**Tactile two-finger gripper for laboratory robot arms**

**Who needs it and why**
- Robotics laboratories need to feel what they grip: contact shape, shear and slip.
- The product is an electric parallel gripper with two fingers. Each fingertip is a camera-based touch sensor.
- We sell about 300 a year through dealers, so customers must be able to do simple upkeep themselves.

**Grip**
- Opening from 0 to at least 90 mm, with the pads at one height throughout
- 10 N on each pad continuously, and 25 N in short squeezes
- Payload 0.5 kg
- Closes from fully open in 0.5 s or less
- Survives a 40 N knock that pushes one pad outward

**Touch**
- Visible contact area of at least 12 × 14 mm on each fingertip, at 25 pictures a second or more
- Fingertips at most 25 mm wide and 20 mm thick over the last 35 mm
- The customer changes a worn pad with one hand tool in five minutes

**Size and mass**
- At most 190 mm long, 155 mm from wrist face to tips, and 750 g

**Must fit**
- Wrist: four M3 bolts that enter 4.5 mm on a 30 mm circle, a 3 mm dowel on the same circle, and a 20 mm pilot
- Supply 24 V, 36 W continuous; CAN and USB to the robot

**Environment and safety**
- Indoors, 15 to 30 °C, with some dust
- The robot's stop circuit cuts the 24 V. A person must then be able to push the jaws open.

**Cost and making**
- Dealer list price about €4,500, so parts and assembly under €1,500
- We are a small precision machine shop with two people at the assembly bench.
- No single tool or mould may cost more than €2,000.

---

**Design decisions**

**1. What the loads ask.** Half a kilogram weighs 4.9 N. Two pads at 10 N hold it with a friction coefficient of 0.25, which silicone should exceed. The harder case is tilt. The pad's centre ends up 65 mm above the middle of the rail's section, so a 40 N knock puts 40 × 0.065 = 2.6 N·m into one jaw's guide.

**2. One crank, two links, one rail.** A two-armed crank drives both jaws in opposite directions along one rail. The alternatives lose for these reasons:
- Parallelogram fingers need no rail. But 60 mm arms that move each pad 45 mm swing 22° either way, and the pads change height by 60 × (1 − cos 22°) = 4.4 mm.
- A left-and-right-hand screw fine enough to multiply a small motor's torque won't let a person push the jaws open.
- One motor per jaw doubles the motor, gearing and power electronics. That works against the €1,500 aim.

**3. A linkage offset beside the rail.** The crank radius is 30 mm, the links are 38 mm, and the crank turns from 30° to 150°. Each jaw moves 52 mm and the pads open to 103 mm. The jaw pivot sits 15 mm from the rail's centreline. The links then lie parallel to the rail at both ends of the stroke and never tilt more than asin(15/38) = 23°. With the pivot over the rail they would reach 52°. The offset also takes the 12 mm wide link past the 17 mm wide carriage with 0.5 mm to spare.

**4. A long carriage, set outward.** The rail is a bought miniature size 7. With the pads together, the jaw pivots are 25 mm apart, so a carriage centred on its pivot could be no longer than that. The 22.5 mm one that fits there is rated at a static moment of 2.84 N·m, and a 40 N knock would put 2.6 + 0.6 = 3.2 N·m into it, 1.13 of the rating. Each saddle therefore sits on a 30.8 mm carriage, rated at 4.8 N·m, whose centre lies 4 mm outside the pivot. When the pads meet, 2.2 mm remain between the carriages. At 10 N the pitch is 0.65 N·m, the link's offset adds 0.15 and its tilt up to 0.02, which is 0.17 of the rating. The controller caps the force at 30 N a pad (0.51).

**5. A low gear ratio that can be pushed back.** A jaw moves at most 32 mm per radian of crank, so 10 N on both pads needs 2 × 10 × 0.032 = 0.64 N·m. The 35 × 8 outer-rotor motor gives 0.17 N·m, too little for direct drive. One 10:1 planetary stage at 90 % gives 1.5 N·m rated and 3.6 N·m peak. A second stage would add height and friction against the hand. There is no brake.

**6. A gear case that also cools the motor.** The stator is bonded to the hub of an aluminium case, which passes the heat to the housing. The steel ring gear is shrunk into the same case. A crossed roller bearing, 30 × 41 × 5, carries the output. A 40 N knock on one jaw puts up to 44 N into its link, 21 mm above this bearing, and tilts it with 0.9 N·m. Together they load it like 44 + 2 × 900/35.3 = 95 N, against a rating of 2.1 kN. The three planet pins run on through the output flange into the crank and serve as its dowels.

**7. Pivots without preload.** Each link eye holds two flanged 4 × 8 × 3 bearings. Peak torque at the end of the stroke gives 1.8 / 0.015 = 120 N in a link. The link runs 11.5 mm above the middle of the 3 mm crank arm. That bends and twists the arm, about 15 mm wide beside the post, to roughly 65 MPa. Even doubled by the sharp corner at the post, that stays under 7075's fatigue strength of about 160 MPa. At the jaw, a shoulder screw seats in the saddle, so tightening it doesn't load the balls.

**8. A plate that leaves the crank room.** The plate is 172 mm long and 5 mm thick. Its rail seats begin 36 mm from the axis, outside the crank's tip radius of 34.7 mm. The rail bridges the 72 mm between them. A 2 mm wall at each end of the plate keeps the carriages on the rail; fully open, they stop 0.6 mm short of it. With 30 N on each pad the rail bends enough to move a pad by roughly 0.1 mm, if the seats clamp it fully; its screw holes add to that. One stop on each side has two faces, which meet the crank's flanks 0.5° beyond the working range.

**9. A folded view in the fingertip.** The camera needs about 18 mm between lens and window. Mounted straight behind the pad, it would make the finger close to 30 mm thick. It stands at the foot instead and looks up at a 45° mirror. The fingertip is 18 mm thick with its pad and 22.5 mm wide. Lamps shine into the edges of an acrylic window that carries clear gel under a black skin. Frame, window, gel and skin form one replaceable pad behind one M1.6 screw.

**10. Leads that move with the jaws.** Each fingertip's 2 mm lead leaves through the clevis and bows to a clip under the plate. A collar in the clevis takes the pull. The driver board sits behind the rotor, where its encoder chip reads a magnet on the shaft.

**Making 300 a year**
- Structural pieces are milled or turned from bar, so they need no moulds or dies. 6061 serves the frame and jaws; 7075 serves the crank, carrier, flange, rotor and gear case.
- The housing's two bores are turned in one chucking, so that they share an axis. Both link eyes are reamed in one set-up.
- Sun and planets are hobbed, hardened, and ground on the shank and in the bores. The ring gear is broached and stays as tempered, because a thin ring would warp in the quench.
- The gel is cast and the skin pressed in small moulds. Windows are laser-cut, and the lead guide and camera adapter are printed.
- Bought: rail, bearings, motor parts, seal, camera modules, mirrors and connectors.

**Assembly and service**
1. Build carrier, planets and output bearing; put them into the housing from the rear, then screw on the flange.
2. Shrink the ring gear into the bare gear case at 150 °C. After it cools, add bearings, stator, lead guide and rotor.
3. Slide this unit in while turning the rotor slowly, and fit the radial screws.
4. Screw the driver board to the rear cover, plug in the motor and close the housing.
5. Fit plate, seal and crank before the rail covers their screws.
6. Screw the rail on from below, then fit saddles with their links, crank pins and clevises.
7. Lower each finished fingertip with its lead, fit two cross screws, and clip and plug in the lead.
8. To change a pad, undo one screw and lift the frame with a fingernail.

**Check against the brief**
One change called for below isn't in the model yet: it lacks the closing spring and the shorting of the motor's windings.
- Opening: met, 0 to 103 mm against 90, on a straight rail.
- 10 N continuous: met, 0.64 of 1.5 N·m.
- 25 N in short squeezes: met. It needs up to 1.6 N·m, above the rated torque but below the peak, and 0.43 of the carriage's rating. A thermistor limits how long.
- Payload 0.5 kg: to be tested on smooth and dusty parts.
- Closing in 0.5 s: to be tested; 120° at 1,200°/s takes 0.1 s plus ramps.
- 40 N knock: met. The pitch, the link's offset and its tilt put 2.6 + 0.6 + 0.07 = 3.27 N·m into the carriage, 0.68 of its static moment.
- Contact shape, shear and slip: to be tested; the camera watches black dots that move with shear.
- Contact area: to be tested; the clear opening is 14 × 15.5 mm.
- Picture rate: to be tested with both cameras on the shared USB hub; each is rated at 30 a second.
- Fingertip: met, 22.5 of 25 mm wide and 18 of 20 mm thick, over 41 mm.
- Length and height: met, 172 of 190 mm and 136.5 of 155 mm.
- Mass: to be tested, estimated at 660 g.
- Wrist: met, with four M3 holes 6 mm deep and a 3 mm H7 dowel hole on a 30 mm circle, and a 20 mm pilot bore. CAN and USB: to be tested; both pass through one host socket.
- 36 W: to be tested. Holding at rated torque loses an estimated 12 W, but full speed at rated torque would exceed the limit, so the controller must not allow both together.
- Jaws pushed open without power: to be tested. The same freedom means that a held part drops when power fails, so safe holding is missed. Before release, a spring must therefore close the crank with at least 10 N on each pad, yet yield to a hand, and the motor's windings must be shorted whenever power is off, so that open jaws close slowly and don't snap shut; the spring's strength and the closing speed have to be worked out, and the motor will have to open the jaws against the spring.
- Pad change in five minutes: to be tested.
- Temperature and dust: to be tested. The rail has end wipers but no cover.
- Cost: not costed; before release, parts must be quoted and assembly timed for two people and 300 a year. One drive for both jaws, bought guides and cameras, and machining from bar serve it.
- Tools and moulds under €2,000 each: not costed. The ring gear's broach is the one to watch: if its quote is above the limit, the teeth must be wire-cut instead.
- The crank stops have no bumpers, so the controller must always brake before them. What a full-speed hit does to the gear teeth has to be worked out, and bumpers added if they can't take it.

design.py (build123d, millimetres) builds the pieces and their assembly, and ends with product, the parts list, where each made piece names the folder of its shop programs. Its other words: bodies: what moves as one, the first standing still; joins: how the copies of a body hold; joints: a tree, each at 0 in the pose drawn; loops: pins that close a linkage; couples: gears, screws, belts and cables; cables: drawn only; order: each copy with the way it comes from, and how far; show: about six seconds of the product at work; stands: false if it is held, hung or bolted down; mounted: what a wall, door or bench holds; planet: wheels on a carrier; part_of: the larger machine; yearly: how many are made in a year; spec: the ratings, loads, sizes and flows of such a product; drives: what moves each axis; tools: tool points with their payload; tolerances: datums, sizes and fits that matter, by piece. Part 1 of 3:

FILE: design.py
"""Parallel two-finger gripper with camera-based tactile fingertips.

A 10:1 planetary servo turns a two-armed crank, and two links slide the jaws along one rail.
The pieces of the actuator, the base plate and the crank share one datum: the axis, at the rear face.
"""
import math

from build123d import *


# ---- Fits and threads
PIN_PRESS, SUN_PRESS = 0.01, 0.012  # interference in 7075, at 0.6 of its yield
BEARING_PRESS = 0.01  # interference at a bearing's seat
SLIP = 0.03  # play at pilots and dowels
REAM_ZONE, MILL_ZONE = 0.012, 0.02  # position tolerance of the holes that the three planet pins enter together
BOND = 0.04  # play at a bonded round seat
BEARING_BOND = 0.02  # play at a turned bearing seat, filled by retaining compound
LEAD_IN = 0.3
PITCH = {1.6: 0.35, 2: 0.4, 2.5: 0.45, 3: 0.5}
CLEAR = {1.6: 1.8, 2: 2.4, 2.5: 2.9, 3: 3.4}
SINK_D = 5.7  # countersink for M2.5, ISO 10642
BUTTON_BORE_D = 6.2  # counterbore for M3, ISO 7380
CAP_BORE_D = 4.2  # counterbore for M2, ISO 4762

# ---- Linkage
CRANK_R = 30
LINK_L = 38
PIVOT_Y = 15  # jaw pivot, beside the rail
CRANK_ANGLE = 81.5
OPEN_ANGLE, SHUT_ANGLE = 30, 150
STOP_MARGIN = 0.5  # degrees from the controller's limits to the stops

# ---- Housing
HOUSING_D, HOUSING_TOP = 53, 41
COVER_T = 2.5
MOTOR_BORE_D, MOTOR_BORE_TOP = 45, 27
LIP_D, LIP_T = 36, 0.8
FLAT_ANGLE, FLAT_R, FLAT_TOP = -30, 25, 9
SIDE_SCREW_ANGLES, SIDE_SCREW_Z = (30, 150, 270), 33
SIDE_SCREW_R = 25.9  # face of the sunk head
MOUNT_R, MOUNT_COUNT, MOUNT_DEPTH = 23.5, 6, 6.2
COVER_SCREW_ANGLES, COVER_SCREW_R, COVER_SCREW_DEPTH = (15, 105, 195, 285), 24.5, 6
COVER_NOTCH_W, COVER_NOTCH_H = 4.4, 1.7
POWER_WINDOW_W, POWER_WINDOW_TOP = 11, 8.3
FINGER_SOCKET_ANGLES, FINGER_WINDOW_W = (41, 78), 9.5
HOST_SOCKET_ANGLE, HOST_WINDOW_W, SIGNAL_WINDOW_TOP = 133, 12, 13.6
WRIST_R, WRIST_BOSS_D, WRIST_BOSS_TOP, WRIST_HOLE_DEPTH = 15, 6, 7, 6  # wrist face: four blind M3 on a 30 mm circle, for bolts that enter 4.5 deep
WRIST_PILOT_D, WRIST_PILOT_DEPTH = 20, 1
WRIST_DOWEL_ANGLE, WRIST_DOWEL_D, WRIST_DOWEL_DEPTH, WRIST_DOWEL_TOP = 150, 3, 3.5, 5  # H7, for an ISO 8734 dowel on the same circle

# ---- Way of the motor's leads
PHASE_ANGLE, PHASE_DOWN_ANGLE, PHASE_GROOVE_D, PHASE_GROOVE_R, PHASE_TURN_TOP = 240, 219, 8, 21.3, 11.2
PHASE_BEND, PHASE_DOWN_R, PHASE_TOP, PHASE_LOOP_X, PHASE_LOOP_R = 3.2, 24.1, 26.1, 8, 3.9
GUIDE_W, GUIDE_CHANNEL, GUIDE_WALL, GUIDE_PLAY, GUIDE_INNER_R, GUIDE_TOP = 7, 4.8, 0.8, 0.1, 17, 26.9

# ---- Cable clips
CLAMP_W, CLAMP_T, CLAMP_REACH, CLAMP_SQUEEZE = 5, 1, 3.2, 0.1
FINGER_CLAMP_X, FINGER_CLAMP_INSET, FINGER_CLAMP_DEPTH = 36, 3.5, 4.2  # screws under the plate's far edge
HOST_CABLE_D, HOST_CLAMP_ANGLE, HOST_CLAMP_Z = 3.5, 110, 19

# ---- Driver board and its sockets
BOARD_D, BOARD_Z, BOARD_T = 44, 8, 1.2
BOARD_SCREW_R, BOARD_HOLE_D, BOARD_BOSS_W, BOARD_SCREW_DEPTH = 19, 2.2, 4.4, 5.4
TAB_R, TAB_PLAY, TAB_FILLET = 26.6, 0.15, 0.6  # tabs carry the signal sockets out through the housing's wall
POWER_MOUTH_R, SIGNAL_MOUTH_R, PHASE_MOUTH_R = 21.5, 26, 17
XT30 = (9, 10.2, 5.2)  # body of each socket: length, width, height
GH4, GH6 = (4.05, 8.25, 4.25), (4.05, 10.75, 4.25)
PICO_LOCK = (7.6, 16, 2)
SOCKET_WALL, PLUG_OUT, PLUG_GRIP = 0.4, 3, 0.02
FINGER_PLUG_Z = BOARD_Z + BOARD_T + GH4[2] / 2
BULK_ANGLE, BULK_R, BULK_POCKET_D, BULK_POCKET_DEPTH = 60, 15.5, 8, 1  # the bulk capacitor dips into the rear cover

# ---- Output bearing: crossed rollers 30 x 41 x 5
OUTPUT_BORE, OUTPUT_OD, OUTPUT_B, OUTPUT_PITCH, OUTPUT_ROLLER = 30, 41, 5, 35.3, 2
OUTPUT_TOP = HOUSING_TOP - LIP_T
OUTPUT_Z = OUTPUT_TOP - OUTPUT_B
SEAL_BORE, SEAL_OD, SEAL_B, COLLAR_TOP = 30, 37, 4, 41.4  # lip seal G 30 x 37 x 4

# ---- Planetary stage
MODULE, PRESSURE_ANGLE, SHIFT, BACKLASH = 0.3, 20, 0.35, 0.03
SUN_TEETH, PLANET_TEETH, RING_TEETH = 12, 48, 108
RATIO = 1 + RING_TEETH / SUN_TEETH
PLANET_R, PLANET_ANGLES = MODULE * (SUN_TEETH + PLANET_TEETH) / 2, (0, 120, 240)
PLANET_BEARING = (3, 10, 4)  # 623: bore, outside, width
PLANET_Z = 29.9
PLANET_TOP = PLANET_Z + PLANET_BEARING[2]
RING_D, RING_Z, RING_SHRINK = 35, 29.7, 0.08  # the ring stays tight in a warm case
PLANET_LEAD, RING_LEAD, SUN_LEAD = 0.3, 0.5, 0.6  # chamfers on the ends of the teeth that slide into mesh
PIN_D, PIN_L, PIN_Z, PIN_END_PLAY, DRIFT_HOLE_D = 2.99, 17.8, 28.7, 0.1, 2  # a DIN 5402-3 needle roller slides into the 623's bore
PIN_SEATS = (PIN_Z - PIN_END_PLAY, PIN_Z + PIN_L + PIN_END_PLAY)  # floors in the carrier plate and the crank shut the pins in
THRUST_BOSS_D, THRUST_BOSS_H = 5, 0.4
CARRIER_D, CARRIER_TOP, CARRIER_HOLE_D = 33, 39.1, 6
CARRIER_Z = PLANET_TOP + THRUST_BOSS_H
CAGE_D, CAGE_Z, CAGE_HOLE_D = 30, 28.1, 8
POST_D, POST_R, POST_ANGLES, POST_BORE_DEPTH = 5, 12, (60, 180, 300), 2.2
FLANGE_Z, FLANGE_TOP, FLANGE_SCREW_R, FLANGE_SINK = 39.2, 45, 6.5, 0.1
CRANK_SCREW_R, CRANK_SCREW_ANGLES = 12, range(30, 360, 60)

# ---- Motor
CASE_Z, CASE_FLOOR, CASE_ROOM_D = 26.3, 27.7, 32
CASE_SWELL = 0.04  # the ring gear widens the case by this much
HUB_D, HUB_SHOULDER_D, HUB_Z, HUB_RIB_D = 16, 19, 14.6, 11
ROTOR_BEARING = (6, 13, 5)  # 686
ROTOR_BEARING_ZS = (HUB_Z, HUB_Z + 6.5)
STATOR_D, STATOR_Z, STATOR_H, STATOR_SLOTS = 35, 16, 8, 12
STATOR_YOKE_D, STATOR_TOOTH_W, STATOR_SHOE_T, STATOR_SLOT_GAP = 21, 2.6, 1.3, 1.6
COIL_T, COIL_R = 1.6, (11, 15.6)
YOKE_D, YOKE_BORE, YOKE_TOP = 42, 39.6, STATOR_Z + STATOR_H
POLES, POLE_W, AIR_GAP = 14, 5.5, 0.4
ROTOR_Z, ROTOR_RIM_T, ROTOR_T, ROTOR_SHOULDER_D, ROTOR_TOP = 12.2, 0.6, 1.6, 8, 27.6
ROTOR_VENT_D, ROTOR_VENT_R, ROTOR_VENTS = 8, 12, 6
CLIP_Z, CLIP_T, CLIP_GROOVE_D, CLIP_GROOVE_W = ROTOR_BEARING_ZS[1] + ROTOR_BEARING[2], 0.7, 5.7, 0.8  # DIN 471
SUN_SHANK_D, SUN_SHANK_L, SUN_HOLE_DEPTH, SUN_TOP = 3, 6, 8, 35.6  # the sun finds the planets before the ring does
MAGNET_D, MAGNET_H, MAGNET_SEAT = 6, 2, 1.5

# ---- Base plate
PLATE_L, PLATE_END_W, PLATE_R = 172, 20, 33
PLATE_Z, PLATE_T, PLATE_HOLE_D = 40, 5, SEAL_OD
PLATE_TOP = PLATE_Z + PLATE_T
MOUNT_BORE_DEPTH = 2.3
SEAT_X, SEAT_W, SEAT_SHOULDER, SEAT_SLOPE, SEAT_TOP = 36, 8, 52, 30, 56.5
BLOCK_L, BLOCK_TOP = 2, 63  # end walls keep the carriages on the rail
STOP_X, STOP_H, STOP_W, STOP_TIP = (24, 30.5), 3, 21, 1.5
RAIL_SCREW_XS, RAIL_BORE_DEPTH = (-75, -60, -45, 45, 60, 75), 4.5  # the screws come from below

# ---- Miniature rail and carriage, size 7; the rail is the tapped kind, M3
RAIL_L, RAIL_W, RAIL_H, RAIL_WAIST, RAIL_PITCH, RAIL_HOLES = 167, 7, 4.8, 6.2, 15, 11
CARRIAGE_L, CARRIAGE_BLOCK_L, CARRIAGE_W, CARRIAGE_H, CARRIAGE_GAP = 30.8, 21.8, 17, 8, 1.5
CARRIAGE_HOLES, CARRIAGE_THREAD = (13, 12), 2.5
CARRIAGE_X = 4  # its centre lies outside the jaw pivot, so that the pads meet before the carriages do

# ---- Crank, links and pivots
CRANK_Z, CRANK_T, CRANK_HUB_D, CRANK_POST_D, CRANK_BORE_DEPTH = 46, 3, 33, 10, 2.5
CRANK_TIP_FLAT = 0.4
LINK_Z, LINK_W, LINK_T = 56, 12, 6
PIVOT_BEARING, PIVOT_FLANGE_D, PIVOT_FLANGE_T = (4, 8, 3), 9.2, 0.6  # MF84ZZ
PIVOT_Z, PIVOT_H = LINK_Z - PIVOT_FLANGE_T, LINK_T + 2 * PIVOT_FLANGE_T
PIVOT_STEP_D, PIVOT_STEP_H, PIVOT_SHANK_D = 5.2, 0.2, PIVOT_BEARING[0] - 0.01  # steps bear on the inner rings only
PIVOT_PLAY = 0.1  # above and below the link at the jaw
PIVOT_HEAD_D, CRANK_PIN_HEAD_H, CRANK_PIN_END_L = 7, 4, 8
SET_SCREW_Z, SET_SCREW_L, SET_GROOVE_D, SET_GROOVE_W = 52.1, 3, 3.2, 2.6  # an M2.5 set screw holds each crank pin by a groove
JAW_PIN_HEAD_H, JAW_PIN_THREAD, JAW_PIN_RELIEF = 3.5, 4, (2.3, 1)
JAW_PIN_KEY, JAW_PIN_KEY_DEPTH = 3, 2

# ---- Saddle and clevis; x runs outward from the jaw pivot
JAW_X, JAW_W = (-10.5, 11.5), 21
SADDLE_END = 14  # the saddle reaches past the clevis, over the carriage's outer screws
SADDLE_T, SADDLE_CHANNEL, EAR_R = 7, 1, 6
SADDLE_Z = SEAT_TOP + CARRIAGE_H - SADDLE_CHANNEL
EAR_BOSS_H = SADDLE_Z - PIVOT_Z - PIVOT_H - PIVOT_PLAY
EAR_PILOT_DEPTH, EAR_HOLE_DEPTH, SADDLE_BORE_DEPTH = 1, 6.6, 3
CLEVIS_SCREW_XS, DOWEL_AT, DOWEL_D, DOWEL_L, DOWEL_OUT = (0, 7.5), ((4, -7), (4, 7)), 2.5, 6, 2.5
CLEVIS_Z, CLEVIS_H, CLEVIS_FLOOR = SADDLE_Z + SADDLE_T, 18, 2.5
NOSE_W, NOSE_L = 14, 4.5
WIDE_SLOT_W, WIDE_SLOT_X, NARROW_SLOT_W = 10, -4, 4.2
SLOT_R = 2.2
CROSS_XS, CROSS_Z, CROSS_HOLE_D = (-7.5, 6.5), 14.5, 3.2
HEAD_NOTCH = 3  # from the inner screw to the notch's walls
BRIDGE_X, LEDGE_W, LEDGE_X = -7.5, 1.8, 8.5  # seats for the stem's legs
CABLE_X, CABLE_D, CABLE_BEND = -0.9, 2, 6.5
RELIEF_D, RELIEF_HEAD_D, RELIEF_NECK_L, RELIEF_HEAD_L = 3.4, 4.8, 2.1, 3
RELIEF_SLIT, COLLAR_L, COLLAR_GROOVE, COLLAR_PLAY = 3, 1.8, (5.6, 2), 0.1  # the strain relief's collar takes the lead's pull

# ---- Stem; z runs up from the cross screws
STEM_Z = CLEVIS_Z + CROSS_Z
STEM_PLATE_Z, STEM_H, STEM_W, STEM_NOSE_W, STEM_NOSE_L = 8, 10.5, 14, 10, 3
LEG_DROP, LEG_PLAY, LEG_R = 3, 0.06, 1
INNER_LEG_X, OUTER_LEG_X, OUTER_LEG_KNEE, OUTER_LEG_ROOT, STEM_BACK = -4.5, (3.8, 9), 1, 1, 5.2
ARCH_R = 1.6
STEM_SCREW_X, STEM_SCREW_Y, STEM_SCREW_DEPTH, STEM_HOLE_D = -1.8, 4.8, 5.2, 3.1
PEG_X, PEG_Y, PEG_D, PEG_H, PEG_PLAY = -6.5, 4.5, 3, 1.5, 0.06
TIP_SOCKET, TIP_PLUG, TIP_PLUG_IN, TIP_PLUG_OUT = (7, 3.6, 7), (5.2, 2.1), 3, 6.5  # the camera's socket and its plug
PLUG_SLOT, SOCKET_SLOT = (6.4, 2.7), (TIP_SOCKET[0] + 0.1, TIP_SOCKET[1] + 0.1)

# ---- Fingertip; x runs back from the shell's front, z up from its base
SHELL_X, SHELL_Z = -11.5, STEM_Z + STEM_H
SHELL_T, SHELL_W, SHELL_H, SHELL_TIP, SHELL_KNEE_R, SHELL_EDGE_R = 17, 22.5, 41, 4.5, 3, 1.5
FRAME_W, FRAME_FOOT_W, FRAME_ZS, FRAME_T, FRAME_R, FRAME_PLAY = 20.6, 12.4, (8.5, 17, 40), 3.4, 1.6, 0.15
FRAME_SCREW_Z, FRAME_BORE_D, FRAME_BORE_DEPTH = 11, 3.2, 1.8
NAIL_NOTCH = (11, 3.2, 2.2)  # width, height, depth; half of it lies in the frame's pocket
NAIL_LIP, NAIL_REBATE = 1.2, 0.5  # the nail hooks behind this lip on the frame's foot
PAD_PROUD, SKIN_FOOT_T, SKIN_LIP, SKIN_TAPER, SKIN_HOLE_D = 1, 0.5, 0.3, 20, 3.5
PAD_W, PAD_ZS, PAD_PLAY, PAD_LEDGE = 16, (18.5, 38.5), 0.1, 0.5  # the window
SKIN_T, WINDOW_T = 0.5, 2.5
DOTS, DOT_PITCH, DOT_D, DOT_DEPTH, DOTS_Z = 10, 1.8, 0.6, 0.15, 28.7
MARKERS, MARKER_DEPTH = (8, 9), 0.2
CAVITY_W, CAVITY_ZS, CAVITY_R, SHELL_WALL = 15, (13, 38), 2, 1.3
LAMP_T, VIEW_W, VIEW_ZS, GALLERY_ZS, GALLERY_DEPTH = 0.8, 14, (21.5, 37), (15, 36), 0.8
MIRROR_L, MIRROR_W, MIRROR_T = 13, 11, 1
CAMERA_X, LENS_X, CAMERA_BOARD, CAMERA_BLOCK, LENS = 11.3, 10.6, (8, 13, 0.8), (6.5, 6.5, 2.6), (5.5, 1.6)
ADAPTER_W, ADAPTER_T, ADAPTER_POST, ADAPTER_PEG_D, ADAPTER_PEG_PLAY, ADAPTER_POSTS = 11, 1.2, (1.6, 1.4), 0.9, 0.3, (5.6, 9.2)
FILLER_L, FILLER_W = 3.7, 7  # gap filler behind the camera's board

WINDOW_X = FRAME_T - WINDOW_T
GEL_T = WINDOW_X + PAD_PROUD - SKIN_T
PAD_Z, PAD_H = sum(PAD_ZS) / 2, PAD_ZS[1] - PAD_ZS[0]
VIEW_Z, VIEW_H = sum(VIEW_ZS) / 2, VIEW_ZS[1] - VIEW_ZS[0]
SLOPE_SUM = SHELL_TIP + SHELL_H - SHELL_WALL * math.sqrt(2)  # x + z on the inside of the 45 degree back
CAVITY_X, LAMP_X = SHELL_T - SHELL_WALL, FRAME_T + LAMP_T
SHELL_CABLE_X = CABLE_X - SHELL_X
CAMERA_Z = CAVITY_ZS[0] + ADAPTER_T + ADAPTER_POST[1]

LOW = (Align.CENTER, Align.CENTER, Align.MIN)
HIGH = (Align.CENTER, Align.CENTER, Align.MAX)
FLIP = Rot(180, 0, 0)
FACING = Location(Plane((0, 0, 0), x_dir=(0, -1, 0), z_dir=(-1, 0, 0)))  # in a fingertip: z toward the other finger, y up


def polar(r, angle):
    return (r * math.cos(math.radians(angle)), r * math.sin(math.radians(angle)))


def jaw_place(angle):
    """Distance of a jaw pivot from the middle, with the crank at this angle."""
    x, y = polar(CRANK_R, angle)
    return x + math.sqrt(LINK_L**2 - (y - PIVOT_Y) ** 2)


def tangent_point(point, centre, r, side):
    """Where a line from point touches the circle; side 1 is anticlockwise of the point."""
    dx, dy = point[0] - centre[0], point[1] - centre[1]
    x, y = polar(r, math.degrees(math.atan2(dy, dx) + side * math.acos(r / math.hypot(dx, dy))))
    return (centre[0] + x, centre[1] + y)


def level(z):
    return Plane.XY.offset(z)


def radial(angle, r, z):
    """A plane whose normal points out from the actuator's axis; its y is up."""
    return Plane((*polar(r, angle), z), x_dir=(*polar(1, angle + 90), 0), z_dir=(*polar(1, angle), 0))


def turned(profile):
    """The solid that (radius, z) points sweep about z."""
    with BuildPart() as part:
        with BuildSketch(Plane.XZ) as section:
            with BuildLine():
                Polyline(*profile, close=True)
            make_face()
        revolve(section.sketch, Axis.Z)
    return part.part


def tooth_outline(teeth, shift, tip, root, backlash):
    """For each tooth: root, three points up its involute flank, and the same down the other flank."""
    alpha, pitch_r = math.radians(PRESSURE_ANGLE), MODULE * teeth / 2
    base_r = pitch_r * math.cos(alpha)
    thick = MODULE * (math.pi / 2 + 2 * shift * math.tan(alpha)) - backlash
    involute = lambda a: math.tan(a) - a
    half = lambda r: math.degrees(thick / (2 * pitch_r) + involute(alpha) - involute(math.acos(min(base_r / r, 1))))
    start = max(base_r, root + 0.1 * MODULE)
    radii = (root, start, (start + tip) / 2, tip)
    return [[polar(r, 360 * k / teeth + side * half(r)) for side in (-1, 1) for r in radii[::-side]] for k in range(teeth)]


def gear_face(outline):
    edges = []
    for tooth, following in zip(outline, outline[1:] + outline[:1]):
        edges += [Edge.make_line(*tooth[:2]), Edge.make_three_point_arc(*tooth[1:4]), Edge.make_line(*tooth[3:5]),
                  Edge.make_three_point_arc(*tooth[4:7]), Edge.make_line(*tooth[6:]), Edge.make_line(tooth[-1], following[0])]
    return Face(Wire(edges))


def tip_r(teeth, shift):
    return MODULE * (teeth / 2 + 1 + shift)


def spur_face(teeth, shift):
    return gear_face(tooth_outline(teeth, shift, tip_r(teeth, shift), tip_r(teeth, shift) - 2.25 * MODULE, BACKLASH))


def tooth_ends(tip, size, z, way):
    """What a chamfer takes off the teeth at the face z; they run on from there in this way."""
    return turned([(tip - size, z), (tip + size, z), (tip + size, z + way * 2 * size)])


# ======== Actuator ========

R, C, SEAT_R = HOUSING_D / 2, LEAD_IN, (OUTPUT_OD + BEARING_BOND) / 2
HOUSING_OUTSIDE = [(R - C, COVER_T), (R, COVER_T + C), (R, HOUSING_TOP - C), (R - C, HOUSING_TOP)]
HOUSING_BORE = [(MOTOR_BORE_D / 2 + C, COVER_T), (MOTOR_BORE_D / 2, COVER_T + C), (MOTOR_BORE_D / 2, MOTOR_BORE_TOP), (SEAT_R + C, MOTOR_BORE_TOP),
                (SEAT_R, MOTOR_BORE_TOP + C), (SEAT_R, OUTPUT_TOP), (LIP_D / 2, OUTPUT_TOP), (LIP_D / 2, HOUSING_TOP)]
SIGNAL_WINDOWS = [(HOST_SOCKET_ANGLE, HOST_WINDOW_W), *[(a, FINGER_WINDOW_W) for a in FINGER_SOCKET_ANGLES]]
WINDOWS = {POWER_WINDOW_TOP: [(FLAT_ANGLE, POWER_WINDOW_W)], SIGNAL_WINDOW_TOP: SIGNAL_WINDOWS}
PHASE_GROOVES = {MOTOR_BORE_TOP: polar(PHASE_GROOVE_R, PHASE_DOWN_ANGLE), PHASE_TURN_TOP: polar(PHASE_GROOVE_R, PHASE_ANGLE)}
HOST_CLAMP_SEAT = radial(HOST_CLAMP_ANGLE, R, HOST_CLAMP_Z)
WRIST_DOWEL_AT, BULK_AT = polar(WRIST_R, WRIST_DOWEL_ANGLE), polar(BULK_R, BULK_ANGLE)
MOUNT_AT = [polar(MOUNT_R, 360 * k / MOUNT_COUNT) for k in range(MOUNT_COUNT)]
COVER_SCREW_AT = [polar(COVER_SCREW_R, a) for a in COVER_SCREW_ANGLES]
BOARD_SCREW_AT = [polar(BOARD_SCREW_R, a) for a in COVER_SCREW_ANGLES]
WRIST_AT = [polar(WRIST_R, a) for a in COVER_SCREW_ANGLES]
PIN_AT = [polar(PLANET_R, a) for a in PLANET_ANGLES]
POST_AT = [polar(POST_R, a) for a in POST_ANGLES]
FLANGE_SCREW_AT = [polar(FLANGE_SCREW_R, a) for a in POST_ANGLES]
CRANK_SCREW_AT = [polar(CRANK_SCREW_R, a) for a in CRANK_SCREW_ANGLES]


def make_housing():
    with BuildPart() as housing:
        add(turned(HOUSING_OUTSIDE + HOUSING_BORE[::-1]))
        with BuildSketch(radial(FLAT_ANGLE, FLAT_R, 0)):  # flat at the power socket
            Rectangle(HOUSING_D, 2 * FLAT_TOP)
        extrude(amount=R - FLAT_R, mode=Mode.SUBTRACT)
        for top, windows in WINDOWS.items():  # for the sockets, open to the rear
            with BuildSketch():
                for angle, width in windows:
                    Rectangle(HOUSING_D, width, rotation=angle, align=(Align.MIN, Align.CENTER))
            extrude(amount=top, mode=Mode.SUBTRACT)
        for top, at in PHASE_GROOVES.items():  # for the motor's leads
            with Locations(at):
                Cylinder(PHASE_GROOVE_D / 2, top, align=LOW, mode=Mode.SUBTRACT)
        with Locations(level(HOUSING_TOP)), Locations(*MOUNT_AT):  # M3
            Hole(3 / 2, MOUNT_DEPTH)
        with Locations(level(COVER_T)), Locations(*COVER_SCREW_AT):  # M2
            Hole(2 / 2, COVER_SCREW_DEPTH)
        with Locations(*[radial(a, SIDE_SCREW_R, SIDE_SCREW_Z) for a in SIDE_SCREW_ANGLES]):
            CounterSinkHole(CLEAR[2.5] / 2, SINK_D / 2, R - LIP_D / 2, 90)
        with Locations(HOST_CLAMP_SEAT):  # M2
            Hole(2 / 2, R - SEAT_R)
    return housing.part


COVER_PROFILE = [(0, 0), (R - 2 * C, 0), (R, 2 * C), (R, COVER_T), (0, COVER_T)]


def make_rear_cover():
    with BuildPart() as cover:
        add(turned(COVER_PROFILE))
        with BuildSketch(level(COVER_T)):
            with Locations(*[Rot(0, 0, a) * Pos(BOARD_SCREW_R + BOARD_BOSS_W / 2, 0) for a in COVER_SCREW_ANGLES]):  # posts carry the board and pilot in the housing
                SlotCenterToCenter(BOARD_BOSS_W, BOARD_BOSS_W)
            Circle((MOTOR_BORE_D - SLIP) / 2, mode=Mode.INTERSECT)
            for angle, width in SIGNAL_WINDOWS:  # lugs close the windows under the board's tabs, and key the cover to the housing
                with Locations(Rot(0, 0, angle) * Pos(MOTOR_BORE_D / 2, 0)):
                    Rectangle(R, width - 2 * SLIP, align=(Align.MIN, Align.CENTER))
            Circle(R, mode=Mode.INTERSECT)
        extrude(amount=BOARD_Z - COVER_T)
        chamfer(cover.edges().group_by(Axis.Z)[-1], C)
        with Locations(level(COVER_T)):
            with Locations(*WRIST_AT):
                Cylinder(WRIST_BOSS_D / 2, WRIST_BOSS_TOP - COVER_T, align=LOW)
            with Locations(WRIST_DOWEL_AT):
                Cylinder(WRIST_BOSS_D / 2, WRIST_DOWEL_TOP - COVER_T, align=LOW)
            with Locations(BULK_AT):
                Cylinder(BULK_POCKET_D / 2, BULK_POCKET_DEPTH, align=HIGH, mode=Mode.SUBTRACT)
        with BuildSketch(radial(FLAT_ANGLE, FLAT_R, 0)):
            Rectangle(HOUSING_D, 2 * FLAT_TOP)
        extrude(amount=R - FLAT_R, mode=Mode.SUBTRACT)
        with BuildSketch():  # notches for the screw heads
            for angle in COVER_SCREW_ANGLES:
                with Locations(polar(COVER_SCREW_R + COVER_NOTCH_W / 2, angle)):
                    SlotCenterToCenter(COVER_NOTCH_W, COVER_NOTCH_W, rotation=angle)
        extrude(amount=COVER_NOTCH_H, mode=Mode.SUBTRACT)
        Hole(WRIST_PILOT_D / 2, WRIST_PILOT_DEPTH)
        with Locations(*COVER_SCREW_AT):
            Hole(BOARD_HOLE_D / 2)
        with Locations(*WRIST_AT):  # M3
            Hole(3 / 2, WRIST_HOLE_DEPTH)
        with Locations(WRIST_DOWEL_AT):
            Hole(WRIST_DOWEL_D / 2, WRIST_DOWEL_DEPTH)
        with Locations(level(BOARD_Z)), Locations(*BOARD_SCREW_AT):  # M2
            Hole(2 / 2, BOARD_SCREW_DEPTH)
    return cover.part


def guide_arm(grow=0.0):
    """The lead guide's arm from above, lying along x."""
    with BuildSketch() as arm, Locations((GUIDE_INNER_R - grow, 0)):
        RectangleRounded(R, GUIDE_W + 2 * grow, ARCH_R + grow, align=(Align.MIN, Align.CENTER))
    return arm.sketch


def make_lead_guide():
    """A channel that leads the motor's wires over the rotor and down beside it. Its arm is bonded in the gear case and its leg slides
    in the housing's groove, so it also turns the case's threads to their screws"""
    floor_x, floor_z, floor_r, exit_top = PHASE_DOWN_R - 0.6, PHASE_TOP - 0.6, PHASE_BEND - 0.6, BOARD_Z - 1
    with BuildPart() as guide:
        with BuildSketch(level(COVER_T + GUIDE_PLAY)):
            with Locations((PHASE_GROOVE_R, 0)):
                Circle(PHASE_GROOVE_D / 2 - GUIDE_PLAY)
            Circle(SEAT_R + GUIDE_PLAY, mode=Mode.SUBTRACT)
            add(guide_arm() & Circle(PHASE_GROOVE_R, mode=Mode.PRIVATE))
        extrude(amount=GUIDE_TOP - COVER_T - GUIDE_PLAY)
        with BuildSketch(Plane.XZ) as rotor_room:
            Rectangle(MOTOR_BORE_D / 2, floor_z - GUIDE_WALL, align=Align.MIN)
            fillet(rotor_room.vertices().group_by(Axis.X)[-1].sort_by(Axis.Y)[-1], floor_r - GUIDE_WALL)
        revolve(axis=Axis.Z, mode=Mode.SUBTRACT)
        with BuildSketch(Plane.XZ) as channel:
            Polygon((0, 0), (R, 0), (R, CASE_FLOOR), (0, CASE_FLOOR), (0, floor_z), (floor_x, floor_z), (floor_x, exit_top), (0, exit_top), align=None)
            fillet([v for v in channel.vertices() if abs(v.X - floor_x) + abs(v.Y - floor_z) < 0.01], floor_r)
        extrude(amount=GUIDE_CHANNEL / 2, both=True, mode=Mode.SUBTRACT)
    return guide.part


CASE_R, HUB_R, HUB_BORE_R = (OUTPUT_OD - CASE_SWELL) / 2, (HUB_D - BOND) / 2, (ROTOR_BEARING[1] + BEARING_BOND) / 2
CASE_HUB = [(HUB_R - C, HUB_Z), (HUB_R, HUB_Z + C), (HUB_R, STATOR_Z + STATOR_H), (HUB_SHOULDER_D / 2, STATOR_Z + STATOR_H),
            (HUB_SHOULDER_D / 2, CASE_Z), (CASE_R - C, CASE_Z), (CASE_R, CASE_Z + C)]
CASE_RIM = [(CASE_R - C, OUTPUT_Z), (CASE_R, OUTPUT_Z - C)]
CASE_FRONT_BORE = [(RING_D / 2 + C, OUTPUT_Z), (RING_D / 2, OUTPUT_Z - C), (RING_D / 2, RING_Z), (CASE_ROOM_D / 2, RING_Z), (CASE_ROOM_D / 2, CASE_FLOOR),
                   (HUB_BORE_R + C, CASE_FLOOR), (HUB_BORE_R, CASE_FLOOR - C), (HUB_BORE_R, ROTOR_BEARING_ZS[1]), (HUB_RIB_D / 2, ROTOR_BEARING_ZS[1])]
CASE_REAR_BORE = [(HUB_BORE_R + C, HUB_Z), (HUB_BORE_R, HUB_Z + C), (HUB_BORE_R, HUB_Z + ROTOR_BEARING[2]), (HUB_RIB_D / 2, HUB_Z + ROTOR_BEARING[2])]


def make_gear_case():
    """Holds the ring gear, the rotor bearings and the stator; its rim backs the output bearing"""
    with BuildPart() as case:
        add(turned(CASE_HUB + CASE_RIM[::-1] + CASE_FRONT_BORE + CASE_REAR_BORE[::-1]))
        with Locations(*[radial(a, CASE_R, SIDE_SCREW_Z) for a in SIDE_SCREW_ANGLES]):  # M2.5
            Hole(2.5 / 2, CASE_R - CASE_ROOM_D / 2)
        extrude(Pos(0, 0, CASE_Z) * Rot(0, 0, PHASE_DOWN_ANGLE) * guide_arm(GUIDE_PLAY), GUIDE_TOP - CASE_Z, dir=(0, 0, 1), mode=Mode.SUBTRACT)
    return case.part


RING_R = (RING_D + RING_SHRINK) / 2
RING_TIP_R = MODULE * (RING_TEETH / 2 - 0.9 - SHIFT)
RING_OUTSIDE = [(RING_R - C, RING_Z), (RING_R, RING_Z + C), (RING_R, PLANET_TOP)]
RING_GAPS = tooth_outline(RING_TEETH, -SHIFT, MODULE * (RING_TEETH / 2 + 1.25 - SHIFT), RING_TIP_R, -BACKLASH)


def make_ring_gear():
    with BuildPart() as ring:
        add(turned([(0, RING_Z), *RING_OUTSIDE, (0, PLANET_TOP)]))
        with Locations(level(PLANET_TOP)):
            Cone(RING_TIP_R - RING_LEAD, RING_TIP_R + RING_LEAD, 2 * RING_LEAD, align=HIGH, mode=Mode.SUBTRACT)
        extrude(gear_face(RING_GAPS), amount=OUTPUT_Z, dir=(0, 0, 1), mode=Mode.SUBTRACT)
    return ring.part


PLANET_BORE_R = (PLANET_BEARING[1] - BEARING_PRESS) / 2
PLANET_BORE = [(PLANET_BORE_R + C, 0), (PLANET_BORE_R, C), (PLANET_BORE_R, PLANET_BEARING[2])]


def make_planet():
    with BuildPart() as planet:
        extrude(spur_face(PLANET_TEETH, -SHIFT), amount=PLANET_BEARING[2], dir=(0, 0, 1))
        add(tooth_ends(tip_r(PLANET_TEETH, -SHIFT), PLANET_LEAD, 0, 1), mode=Mode.SUBTRACT)
        add(turned([(0, 0), *PLANET_BORE, (0, PLANET_BEARING[2])]), mode=Mode.SUBTRACT)
    return planet.part


SUN_L, SUN_R = SUN_TOP - ROTOR_TOP, (SUN_SHANK_D + SUN_PRESS) / 2
SUN_SHANK = [(SUN_R - C, -SUN_SHANK_L), (SUN_R, C - SUN_SHANK_L), (SUN_R, 0)]


def make_sun():
    with BuildPart() as sun:
        extrude(spur_face(SUN_TEETH, SHIFT), amount=SUN_L, dir=(0, 0, 1))
        add(tooth_ends(tip_r(SUN_TEETH, SHIFT), SUN_LEAD, SUN_L, -1), mode=Mode.SUBTRACT)
        add(turned([(0, -SUN_SHANK_L), *SUN_SHANK, (0, 0)]))
    return sun.part


JOURNAL_R = (OUTPUT_BORE - BEARING_BOND) / 2
CARRIER_OUTSIDE = [(JOURNAL_R - C, CARRIER_TOP), (JOURNAL_R, CARRIER_TOP - C), (JOURNAL_R, OUTPUT_Z), (CARRIER_D / 2, OUTPUT_Z), (CARRIER_D / 2, CARRIER_Z)]


def make_carrier():
    with BuildPart() as carrier:
        add(turned([(0, CARRIER_TOP), *CARRIER_OUTSIDE, (0, CARRIER_Z)]))
        with Locations(level(CARRIER_Z)), Locations(*PIN_AT):
            Cylinder(THRUST_BOSS_D / 2, THRUST_BOSS_H, align=HIGH)
        with Locations(level(CARRIER_TOP)):
            Hole(CARRIER_HOLE_D / 2)
            with Locations(*PIN_AT):
                Hole((PIN_D - PIN_PRESS) / 2)
            with Locations(*POST_AT):
                CounterBoreHole(CLEAR[2] / 2, CAP_BORE_D / 2, POST_BORE_DEPTH)
            with Locations(*FLANGE_SCREW_AT):  # M2.5
                Hole(2.5 / 2)
    return carrier.part


def make_carrier_plate():
    """Closes the cage, so that each planet pin is held at both ends"""
    with BuildPart() as plate:
        with BuildSketch(level(CAGE_Z)):
            Circle(CAGE_D / 2)
            Circle(CAGE_HOLE_D / 2, mode=Mode.SUBTRACT)
        extrude(amount=PLANET_Z - THRUST_BOSS_H - CAGE_Z)
        with Locations(level(CAGE_Z)):
            with Locations(*PIN_AT):
                Cylinder(THRUST_BOSS_D / 2, PLANET_Z - CAGE_Z, align=LOW)
                Hole(DRIFT_HOLE_D / 2)
            with Locations(*POST_AT):  # M2
                Cylinder(POST_D / 2, CARRIER_Z - CAGE_Z, align=LOW)
                Hole(2 / 2)
        with Locations(level(PLANET_Z)), Locations(*PIN_AT):
            Hole((PIN_D + SLIP) / 2, PLANET_Z - PIN_SEATS[0])
    return plate.part


FLANGE_OUTSIDE = [(JOURNAL_R - C, FLANGE_Z), (JOURNAL_R, FLANGE_Z + C), (JOURNAL_R, OUTPUT_TOP), (CARRIER_D / 2, OUTPUT_TOP)]
FLANGE_LAND = [(SEAL_BORE / 2 - 2 * C, FLANGE_TOP), (SEAL_BORE / 2, FLANGE_TOP - 3 * C), (SEAL_BORE / 2, COLLAR_TOP), (CARRIER_D / 2, COLLAR_TOP)]


def make_output_flange():
    """Clamps the output bearing's inner ring against the carrier; the seal's lip runs on its land"""
    with BuildPart() as flange:
        add(turned([(0, FLANGE_Z), *FLANGE_OUTSIDE, *FLANGE_LAND[::-1], (0, FLANGE_TOP)]))
        with Locations(level(FLANGE_TOP - FLANGE_SINK)):
            with Locations(*PIN_AT):
                Hole((PIN_D + SLIP) / 2)
            with Locations(*CRANK_SCREW_AT):  # M3
                Hole(3 / 2)
            with Locations(*FLANGE_SCREW_AT):
                CounterSinkHole(CLEAR[2.5] / 2, SINK_D / 2, counter_sink_angle=90)
    return flange.part


SHAFT_R, YOKE_SEAT_R = (ROTOR_BEARING[0] - BEARING_BOND) / 2, (YOKE_BORE - BOND) / 2
ROTOR_OUTSIDE = [(SHAFT_R - C / 2, ROTOR_TOP), (SHAFT_R, ROTOR_TOP - C / 2), (SHAFT_R, HUB_Z), (ROTOR_SHOULDER_D / 2, HUB_Z), (ROTOR_SHOULDER_D / 2, ROTOR_Z + ROTOR_T),
                 (YOKE_SEAT_R - C, ROTOR_Z + ROTOR_T), (YOKE_SEAT_R, ROTOR_Z + ROTOR_T - C), (YOKE_SEAT_R, ROTOR_Z + ROTOR_RIM_T), (YOKE_D / 2, ROTOR_Z + ROTOR_RIM_T), (YOKE_D / 2, ROTOR_Z)]
ROTOR_VENT_AT = [polar(ROTOR_VENT_R, 360 * k / ROTOR_VENTS) for k in range(ROTOR_VENTS)]


def make_rotor():
    with BuildPart() as rotor:
        add(turned([(0, ROTOR_TOP), *ROTOR_OUTSIDE, (0, ROTOR_Z)]))
        with BuildSketch(level(CLIP_Z)):  # circlip groove, DIN 471
            Circle(ROTOR_SHOULDER_D / 2)
            Circle(CLIP_GROOVE_D / 2, mode=Mode.SUBTRACT)
        extrude(amount=CLIP_GROOVE_W, mode=Mode.SUBTRACT)
        with Locations(level(ROTOR_TOP)):
            Hole(SUN_SHANK_D / 2, SUN_HOLE_DEPTH)
        with Locations(level(ROTOR_Z)):
            Hole((MAGNET_D + BOND) / 2, MAGNET_SEAT)
            with Locations(*ROTOR_VENT_AT):
                Hole(ROTOR_VENT_D / 2)
    return rotor.part


def make_driver_board():
    with BuildPart() as board:
        with BuildSketch() as outline:
            Circle(BOARD_D / 2)
            for angle, width in SIGNAL_WINDOWS:
                with Locations(Rot(0, 0, angle)):
                    Rectangle(TAB_R, width - 2 * TAB_PLAY, align=(Align.MIN, Align.CENTER))
            fillet([v for v in outline.vertices() if v.Y > 1], TAB_FILLET)
            with Locations(*BOARD_SCREW_AT):
                Circle(BOARD_HOLE_D / 2, mode=Mode.SUBTRACT)
        extrude(amount=BOARD_T)
    return board.part


# ======== Frame and linkage ========

HALF_L, BLOCK_X = PLATE_L / 2, PLATE_L / 2 - BLOCK_L
SEAT_RIDGE = SEAT_SHOULDER + (PLATE_END_W - SEAT_W) / 2 * math.tan(math.radians(SEAT_SLOPE))
CRANK_TAPER = math.degrees(math.asin((CRANK_HUB_D - CRANK_POST_D) / 2 / CRANK_R))


def stop_face_y(x):
    """The face of a stop lies along the crank's flank at the end of the stroke."""
    angle = math.radians(OPEN_ANGLE - STOP_MARGIN + CRANK_TAPER)
    return (x * math.sin(angle) - CRANK_HUB_D / 2) / math.cos(angle)


PLATE_CORNER = (HALF_L, PLATE_END_W / 2)
PLATE_TOUCH = tangent_point(PLATE_CORNER, (0, 0), PLATE_R, 1)
EDGE_ANGLE = math.degrees(math.atan2(PLATE_TOUCH[1], PLATE_TOUCH[0]))  # of the normal to the far right edge
FINGER_CLAMP_Y = (PLATE_R - FINGER_CLAMP_INSET - polar(FINGER_CLAMP_X, EDGE_ANGLE)[0]) / math.sin(math.radians(EDGE_ANGLE))
FINGER_CLAMP_AT = [(way * FINGER_CLAMP_X, FINGER_CLAMP_Y) for way in (1, -1)]


def make_base_plate():
    corner, touch, tip_x = PLATE_CORNER, PLATE_TOUCH, STOP_X[1] - STOP_TIP
    with BuildPart() as plate:
        with BuildSketch(level(PLATE_Z)):  # one half of the diamond
            with BuildLine():
                Polyline((touch[0], -touch[1]), (corner[0], -corner[1]), corner, touch)
                RadiusArc(touch, (0, PLATE_R), -PLATE_R)
                Line((0, PLATE_R), (0, -PLATE_R))
                RadiusArc((0, -PLATE_R), (touch[0], -touch[1]), -PLATE_R)
            make_face()
        extrude(amount=PLATE_T, dir=(0, 0, 1))
        with BuildSketch(Plane.YZ.offset(SEAT_X)):  # rail seat
            Polygon((0, PLATE_TOP), (PLATE_END_W / 2, PLATE_TOP), (PLATE_END_W / 2, SEAT_SHOULDER), (SEAT_W / 2, SEAT_RIDGE), (SEAT_W / 2, SEAT_TOP), (0, SEAT_TOP), align=None)
            mirror(about=Plane.YZ)
        extrude(amount=BLOCK_X - SEAT_X)
        with Locations((HALF_L, 0, PLATE_TOP)):  # end wall
            Box(BLOCK_L, PLATE_END_W, BLOCK_TOP - PLATE_TOP, align=(Align.MAX, Align.CENTER, Align.MIN))
        with BuildSketch(level(PLATE_TOP)):  # crank stop
            Polygon((STOP_X[0], 0), (STOP_X[1], 0), (STOP_X[1], STOP_W / 2 - STOP_TIP / 2), (tip_x, stop_face_y(tip_x)), (STOP_X[0], stop_face_y(STOP_X[0])), align=None)
            mirror(about=Plane.XZ)
        extrude(amount=STOP_H)
        mirror(about=Plane.YZ)
        with Locations(level(PLATE_Z)):
            Hole(HOUSING_D / 2 + SLIP, HOUSING_TOP - PLATE_Z)  # pilot for the housing
            with Locations(*FINGER_CLAMP_AT):  # M2
                Hole(2 / 2, FINGER_CLAMP_DEPTH)
        with Locations(level(PLATE_TOP)):  # seat for the G 30 x 37 x 4 seal
            CounterSinkHole(PLATE_HOLE_D / 2, PLATE_HOLE_D / 2 + C, PLATE_T, 90)
        with Locations(level(PLATE_TOP)), Locations(*MOUNT_AT):
            CounterBoreHole(CLEAR[3] / 2, BUTTON_BORE_D / 2, MOUNT_BORE_DEPTH)
        with Locations(*[Pos(x, 0, PLATE_Z) * FLIP for x in RAIL_SCREW_XS]):  # for the size 7 rail
            CounterBoreHole(CLEAR[3] / 2, BUTTON_BORE_D / 2, RAIL_BORE_DEPTH)
    return plate.part


CRANK_PIN_AT = [(CRANK_R, 0), (-CRANK_R, 0)]
SET_SCREW_AXES = [Plane((way * CRANK_R, 0, SET_SCREW_Z), z_dir=(0, way, 0)) for way in (1, -1)]  # from the pin outward


def make_crank():
    hub, tip = polar(CRANK_HUB_D / 2, 90 - CRANK_TAPER), polar(CRANK_POST_D / 2, 90 - CRANK_TAPER)
    with BuildPart() as crank:
        with BuildSketch(level(CRANK_Z)):
            with BuildLine():
                Line(hub, (CRANK_R + tip[0], tip[1]))
                ThreePointArc((CRANK_R + tip[0], tip[1]), (CRANK_R + CRANK_POST_D / 2, 0), (CRANK_R + tip[0], -tip[1]))
                Line((CRANK_R + tip[0], -tip[1]), (hub[0], -hub[1]))
                mirror(about=Plane.YZ)
                RadiusArc((-hub[0], hub[1]), hub, CRANK_HUB_D / 2)
                RadiusArc((hub[0], -hub[1]), (-hub[0], -hub[1]), CRANK_HUB_D / 2)
            make_face()
        extrude(amount=CRANK_T, dir=(0, 0, 1))
        with Locations(level(FLANGE_TOP)):
            Cylinder(SEAL_BORE / 2 - C, CRANK_Z - FLANGE_TOP, align=LOW)  # clear of the seal
        with Locations(level(CRANK_Z + CRANK_T)):
            with Locations(*CRANK_PIN_AT):  # posts
                Cylinder(CRANK_POST_D / 2, PIVOT_Z - PIVOT_STEP_H - CRANK_Z - CRANK_T, align=LOW)
                Cylinder(PIVOT_STEP_D / 2, PIVOT_Z - CRANK_Z - CRANK_T, align=LOW)
                Hole(PIVOT_BEARING[0] / 2)
            with Locations(*CRANK_SCREW_AT):
                CounterBoreHole(CLEAR[3] / 2, BUTTON_BORE_D / 2, CRANK_BORE_DEPTH)
        with Locations(level(FLANGE_TOP)), Locations(*PIN_AT):  # the planet pins serve as dowels
            Hole((PIN_D + SLIP) / 2, PIN_SEATS[1] - FLANGE_TOP)
        with Locations(*SET_SCREW_AXES):  # M2.5
            Cylinder(2.5 / 2, CRANK_POST_D, align=LOW, mode=Mode.SUBTRACT)
        Box(2 * (CRANK_R - CRANK_TIP_FLAT) + CRANK_POST_D, 2 * CRANK_HUB_D, LINK_Z, align=LOW, mode=Mode.INTERSECT)  # a flat on each tip
    return crank.part


LINK_EYES = [(0, 0), (LINK_L, 0)]


def make_link():
    with BuildPart() as link:
        with BuildSketch(), Locations((LINK_L / 2, 0)):
            SlotCenterToCenter(LINK_L, LINK_W)
        extrude(amount=LINK_T)
        with Locations(*LINK_EYES):
            Hole((PIVOT_BEARING[1] - BEARING_PRESS) / 2)
        chamfer([e for e in link.edges().filter_by(GeomType.CIRCLE) if e.radius < LINK_W / 2 - C], C)
    return link.part


def pivot_head(height):
    """Head of a pivot pin, from its crown down to the shank; z = 0 bears on the inner ring."""
    top, r = PIVOT_STEP_H + height, PIVOT_HEAD_D / 2
    return [(r - C, top), (r, top - C), (r, PIVOT_STEP_H), (PIVOT_STEP_D / 2, PIVOT_STEP_H), (PIVOT_STEP_D / 2, 0), (PIVOT_SHANK_D / 2, 0)]


END_Z, SET_GROOVE_Z = -PIVOT_H - CRANK_PIN_END_L, SET_SCREW_Z - SET_GROOVE_W / 2 - PIVOT_Z - PIVOT_H
CRANK_PIN_OUTSIDE = pivot_head(CRANK_PIN_HEAD_H) + [(PIVOT_SHANK_D / 2, END_Z + C), (PIVOT_SHANK_D / 2 - C, END_Z)]


def make_crank_pin():
    with BuildPart() as pin:
        add(turned([(0, CRANK_PIN_OUTSIDE[0][1]), *CRANK_PIN_OUTSIDE, (0, END_Z)]))
        with BuildSketch(level(SET_GROOVE_Z)):  # the set screw's burr stays below the shank
            Circle(PIVOT_HEAD_D / 2)
            Circle(SET_GROOVE_D / 2, mode=Mode.SUBTRACT)
        extrude(amount=SET_GROOVE_W, mode=Mode.SUBTRACT)
    return pin.part


JAW_PIN_SHOULDER, JAW_PIN_CROWN = -PIVOT_H - 2 * PIVOT_PLAY - EAR_PILOT_DEPTH, PIVOT_STEP_H + JAW_PIN_HEAD_H
JAW_PIN_TIP = JAW_PIN_SHOULDER - JAW_PIN_THREAD
JAW_PIN_OUTSIDE = pivot_head(JAW_PIN_HEAD_H) + [(PIVOT_SHANK_D / 2, JAW_PIN_SHOULDER + C / 2), (PIVOT_SHANK_D / 2 - C / 2, JAW_PIN_SHOULDER),
                                                (3 / 2, JAW_PIN_SHOULDER), (3 / 2, JAW_PIN_TIP + C), (3 / 2 - C, JAW_PIN_TIP)]


def make_jaw_pin():
    """A shoulder screw, M3. Its shoulder seats in the saddle, so that tightening it doesn't load the balls."""
    with BuildPart() as pin:
        add(turned([(0, JAW_PIN_CROWN), *JAW_PIN_OUTSIDE, (0, JAW_PIN_TIP)]))
        with BuildSketch(level(JAW_PIN_SHOULDER)):  # thread relief
            Circle(PIVOT_SHANK_D / 2)
            Circle(JAW_PIN_RELIEF[0] / 2, mode=Mode.SUBTRACT)
        extrude(amount=-JAW_PIN_RELIEF[1], mode=Mode.SUBTRACT)
        with BuildSketch(level(JAW_PIN_CROWN)):
            RegularPolygon(JAW_PIN_KEY / 2, 6, major_radius=False)
        extrude(amount=-JAW_PIN_KEY_DEPTH, mode=Mode.SUBTRACT)
        with Locations(level(JAW_PIN_CROWN)):  # room for the broach's chips
            Hole(JAW_PIN_KEY / 2 - 0.05, JAW_PIN_KEY_DEPTH + 0.4)
    return pin.part


CARRIAGE_SCREW_AT = [(sx * CARRIAGE_HOLES[0] / 2, sy * CARRIAGE_HOLES[1] / 2) for sx in (-1, 1) for sy in (-1, 1)]
SADDLE_SCREW_AT = [(CARRIAGE_X + x, y) for x, y in CARRIAGE_SCREW_AT]
CLEVIS_SCREW_AT = [(x, 0) for x in CLEVIS_SCREW_XS]

def make_saddle():
    inner, outer, ear = (JAW_X[0], JAW_W / 2), (SADDLE_END, JAW_W / 2), (0, PIVOT_Y)
    first, last = tangent_point(outer, ear, EAR_R, 1), tangent_point(inner, ear, EAR_R, -1)
    with BuildPart() as saddle:
        with BuildSketch():
            with BuildLine():
                Polyline(last, inner, (JAW_X[0], -JAW_W / 2), (SADDLE_END, -JAW_W / 2), outer, first)
                RadiusArc(first, last, -EAR_R)
            make_face()
        extrude(amount=SADDLE_T, dir=(0, 0, 1))
        Box(2 * CARRIAGE_L, CARRIAGE_W + 0.1, SADDLE_CHANNEL, align=LOW, mode=Mode.SUBTRACT)  # fits over the size 7 carriage
        with Locations(ear):
            Cylinder(PIVOT_STEP_D / 2 + C, EAR_BOSS_H, align=HIGH)
        with Locations((*ear, -EAR_BOSS_H)):  # pilot and M3 for the jaw pin
            Hole(PIVOT_BEARING[0] / 2 + 0.01, EAR_PILOT_DEPTH)
            Hole(3 / 2, EAR_HOLE_DEPTH)
        with Locations(level(SADDLE_T)):
            with Locations(*SADDLE_SCREW_AT):
                CounterBoreHole(CLEAR[2] / 2, CAP_BORE_D / 2, SADDLE_BORE_DEPTH)
            with Locations(*CLEVIS_SCREW_AT):  # M2.5
                Hole(2.5 / 2)
            with Locations(*DOWEL_AT):
                Hole((DOWEL_D + SLIP) / 2)
    return saddle.part


LEG_SEAT_Z, RELIEF_Z = CROSS_Z - LEG_DROP, CROSS_Z + STEM_H - TIP_PLUG_OUT - CABLE_BEND
COLLAR_Y, COLLAR_FLOOR = JAW_W / 2 - RELIEF_NECK_L - COLLAR_L / 2, RELIEF_Z - RELIEF_HEAD_D / 2 - COLLAR_PLAY
CROSS_SEATS = list(zip(CROSS_XS, (NOSE_W / 2, JAW_W / 2)))  # x and half-width at each cross screw


def make_right_clevis():
    """The cross screws enter from -y; their threads and the cable's notch are in the +y cheek."""
    with BuildPart() as clevis:
        with BuildSketch():
            Polygon((JAW_X[0], 0), (JAW_X[1], 0), (JAW_X[1], JAW_W / 2), (JAW_X[0] + NOSE_L, JAW_W / 2), (JAW_X[0], NOSE_W / 2), align=None)
            mirror(about=Plane.XZ)
        extrude(amount=CLEVIS_H)
        with BuildSketch(level(LEG_SEAT_Z)):
            with Locations((WIDE_SLOT_X, 0)):
                RectangleRounded(2 * JAW_W, WIDE_SLOT_W, SLOT_R, align=(Align.MIN, Align.CENTER))
            Rectangle(2 * JAW_W, NARROW_SLOT_W)
        extrude(amount=CLEVIS_H, mode=Mode.SUBTRACT)
        chamfer([e for e in clevis.edges().group_by(Axis.Z)[-1] if abs(e.center().Y) < (WIDE_SLOT_W + C) / 2 and JAW_X[0] + C < e.center().X < JAW_X[1] - C], C)
        with BuildSketch(level(CLEVIS_FLOOR)):  # a bridge and a ledge stay, and the stem's legs stand on them
            with Locations((WIDE_SLOT_X, LEDGE_W / 2)):
                RectangleRounded(2 * JAW_W, WIDE_SLOT_W - LEDGE_W, SLOT_R, align=(Align.MIN, Align.CENTER))
            with Locations((LEDGE_X, 0)):
                RectangleRounded(JAW_W, WIDE_SLOT_W, SLOT_R, align=(Align.MIN, Align.CENTER))
            with Locations((BRIDGE_X - JAW_W / 2, 0)):
                SlotOverall(JAW_W, NARROW_SLOT_W)
        extrude(amount=LEG_SEAT_Z - CLEVIS_FLOOR, mode=Mode.SUBTRACT)
        with Locations(*[(CROSS_XS[0] + HEAD_NOTCH, side * (NOSE_W + JAW_W) / 2, CROSS_Z - HEAD_NOTCH) for side in (-1, 1)]):
            Box(JAW_W, JAW_W, CLEVIS_H, align=(Align.MAX, Align.CENTER, Align.MIN), mode=Mode.SUBTRACT)
        with BuildSketch(Plane.XZ), Locations(*[(x, CROSS_Z) for x in CROSS_XS]):
            Circle(CROSS_HOLE_D / 2)
        extrude(amount=JAW_W, mode=Mode.SUBTRACT)
        with BuildSketch(Plane.XZ), Locations(*[(x, CROSS_Z) for x in CROSS_XS]):  # M3
            Circle(3 / 2)
        extrude(amount=-JAW_W, mode=Mode.SUBTRACT)
        with BuildSketch(Plane.XZ), Locations((CABLE_X, RELIEF_Z)):  # seat for the strain relief, whose neck snaps down through the slit
            Circle(RELIEF_D / 2)
            Rectangle(RELIEF_SLIT, CLEVIS_H, align=(Align.CENTER, Align.MIN))
        extrude(amount=-JAW_W, mode=Mode.SUBTRACT)
        with BuildSketch(level(COLLAR_FLOOR)), Locations((CABLE_X, COLLAR_Y)):  # groove for its collar
            SlotOverall(*COLLAR_GROOVE)
        extrude(amount=CLEVIS_H, mode=Mode.SUBTRACT)
        with Locations(level(CLEVIS_FLOOR)), Locations(*CLEVIS_SCREW_AT):
            CounterSinkHole(CLEAR[2.5] / 2, SINK_D / 2, CLEVIS_FLOOR, 90)
        with Locations(*DOWEL_AT):
            Hole((DOWEL_D + SLIP) / 2, DOWEL_OUT + 1.2)
    return clevis.part


def make_left_clevis():
    with BuildPart() as clevis:
        add(make_right_clevis())
        mirror(about=Plane.XZ, mode=Mode.REPLACE)
    return clevis.part


STEM_SCREW_AT, PEG_AT = [(STEM_SCREW_X, side * STEM_SCREW_Y) for side in (-1, 1)], [(PEG_X, side * PEG_Y) for side in (-1, 1)]
LEG_WS = (NARROW_SLOT_W - LEG_PLAY, WIDE_SLOT_W - LEG_PLAY)


def make_stem():
    with BuildPart() as stem:
        with BuildSketch(Plane.XZ) as side:
            Polygon((JAW_X[0], -LEG_DROP), (INNER_LEG_X, -LEG_DROP), (INNER_LEG_X, STEM_PLATE_Z), (OUTER_LEG_ROOT, STEM_PLATE_Z), (OUTER_LEG_X[0], OUTER_LEG_KNEE),
                    (OUTER_LEG_X[0], -LEG_DROP), (OUTER_LEG_X[1], -LEG_DROP), (OUTER_LEG_X[1], OUTER_LEG_KNEE), (STEM_BACK, STEM_H), (JAW_X[0], STEM_H), align=None)
            fillet(side.vertices().group_by(Axis.Y)[0].sort_by(Axis.X)[1:], LEG_R)
            fillet(side.vertices().group_by(Axis.Y)[-2], ARCH_R)
        extrude(amount=STEM_W / 2, both=True)
        for width, align in zip(LEG_WS, (Align.MAX, Align.MIN)):  # each leg is thinned to its slot
            with Locations(*[(STEM_SCREW_X, side * (width + STEM_W) / 2, STEM_PLATE_Z) for side in (-1, 1)]):
                Box(JAW_W, STEM_W, CLEVIS_H, align=(align, Align.CENTER, Align.MAX), mode=Mode.SUBTRACT)
        with BuildSketch(level(STEM_PLATE_Z)):  # front corners
            Polygon((JAW_X[0], STEM_NOSE_W / 2), (JAW_X[0] + STEM_NOSE_L, STEM_W / 2), (JAW_X[0], STEM_W / 2), align=None)
            mirror(about=Plane.XZ)
        extrude(amount=STEM_H, mode=Mode.SUBTRACT)
        with Locations(level(STEM_H)), Locations(*PEG_AT):  # two pegs locate and clock the shell
            Cylinder((PEG_D - PEG_PLAY) / 2, PEG_H, align=LOW)
        chamfer(stem.edges().group_by(Axis.Z)[-1], C)
        with BuildSketch(level(STEM_H)), Locations((CABLE_X, 0)):  # for the lead's plug
            SlotOverall(*PLUG_SLOT)
        extrude(amount=-STEM_H, mode=Mode.SUBTRACT)
        with Locations(*STEM_SCREW_AT):
            Hole(CLEAR[2] / 2)
        with Locations(Plane.XZ), Locations(*[(x, 0) for x in CROSS_XS]):
            Hole(STEM_HOLE_D / 2)
    return stem.part


# ======== Fingertip ========

def frame_outline(grow=0.0):
    """The pad frame seen from the front: x across the finger, y up it."""
    foot, knee, top = FRAME_ZS
    with BuildSketch() as outline:
        Polygon((-FRAME_FOOT_W / 2, foot), (FRAME_FOOT_W / 2, foot), (FRAME_W / 2, knee), (FRAME_W / 2, top), (-FRAME_W / 2, top), (-FRAME_W / 2, knee), align=None)
        fillet(outline.vertices(), FRAME_R)
        if grow:
            offset(amount=grow)
    return outline.sketch


def pad_outline(grow=0.0):
    """The window seen from the front."""
    with BuildSketch() as outline, Locations((0, PAD_Z)):
        RectangleRounded(PAD_W + 2 * grow, PAD_H + 2 * grow, FRAME_R)
    return outline.sketch


def cavity_section(top):
    with BuildSketch() as section, Locations((0, CAVITY_ZS[0])):
        RectangleRounded(CAVITY_W, top - CAVITY_ZS[0], CAVITY_R, align=(Align.CENTER, Align.MIN))
    return section.sketch


SHELL_SCREW_AT, SHELL_PEG_AT = [[(x - SHELL_X, y) for x, y in places] for places in (STEM_SCREW_AT, PEG_AT)]
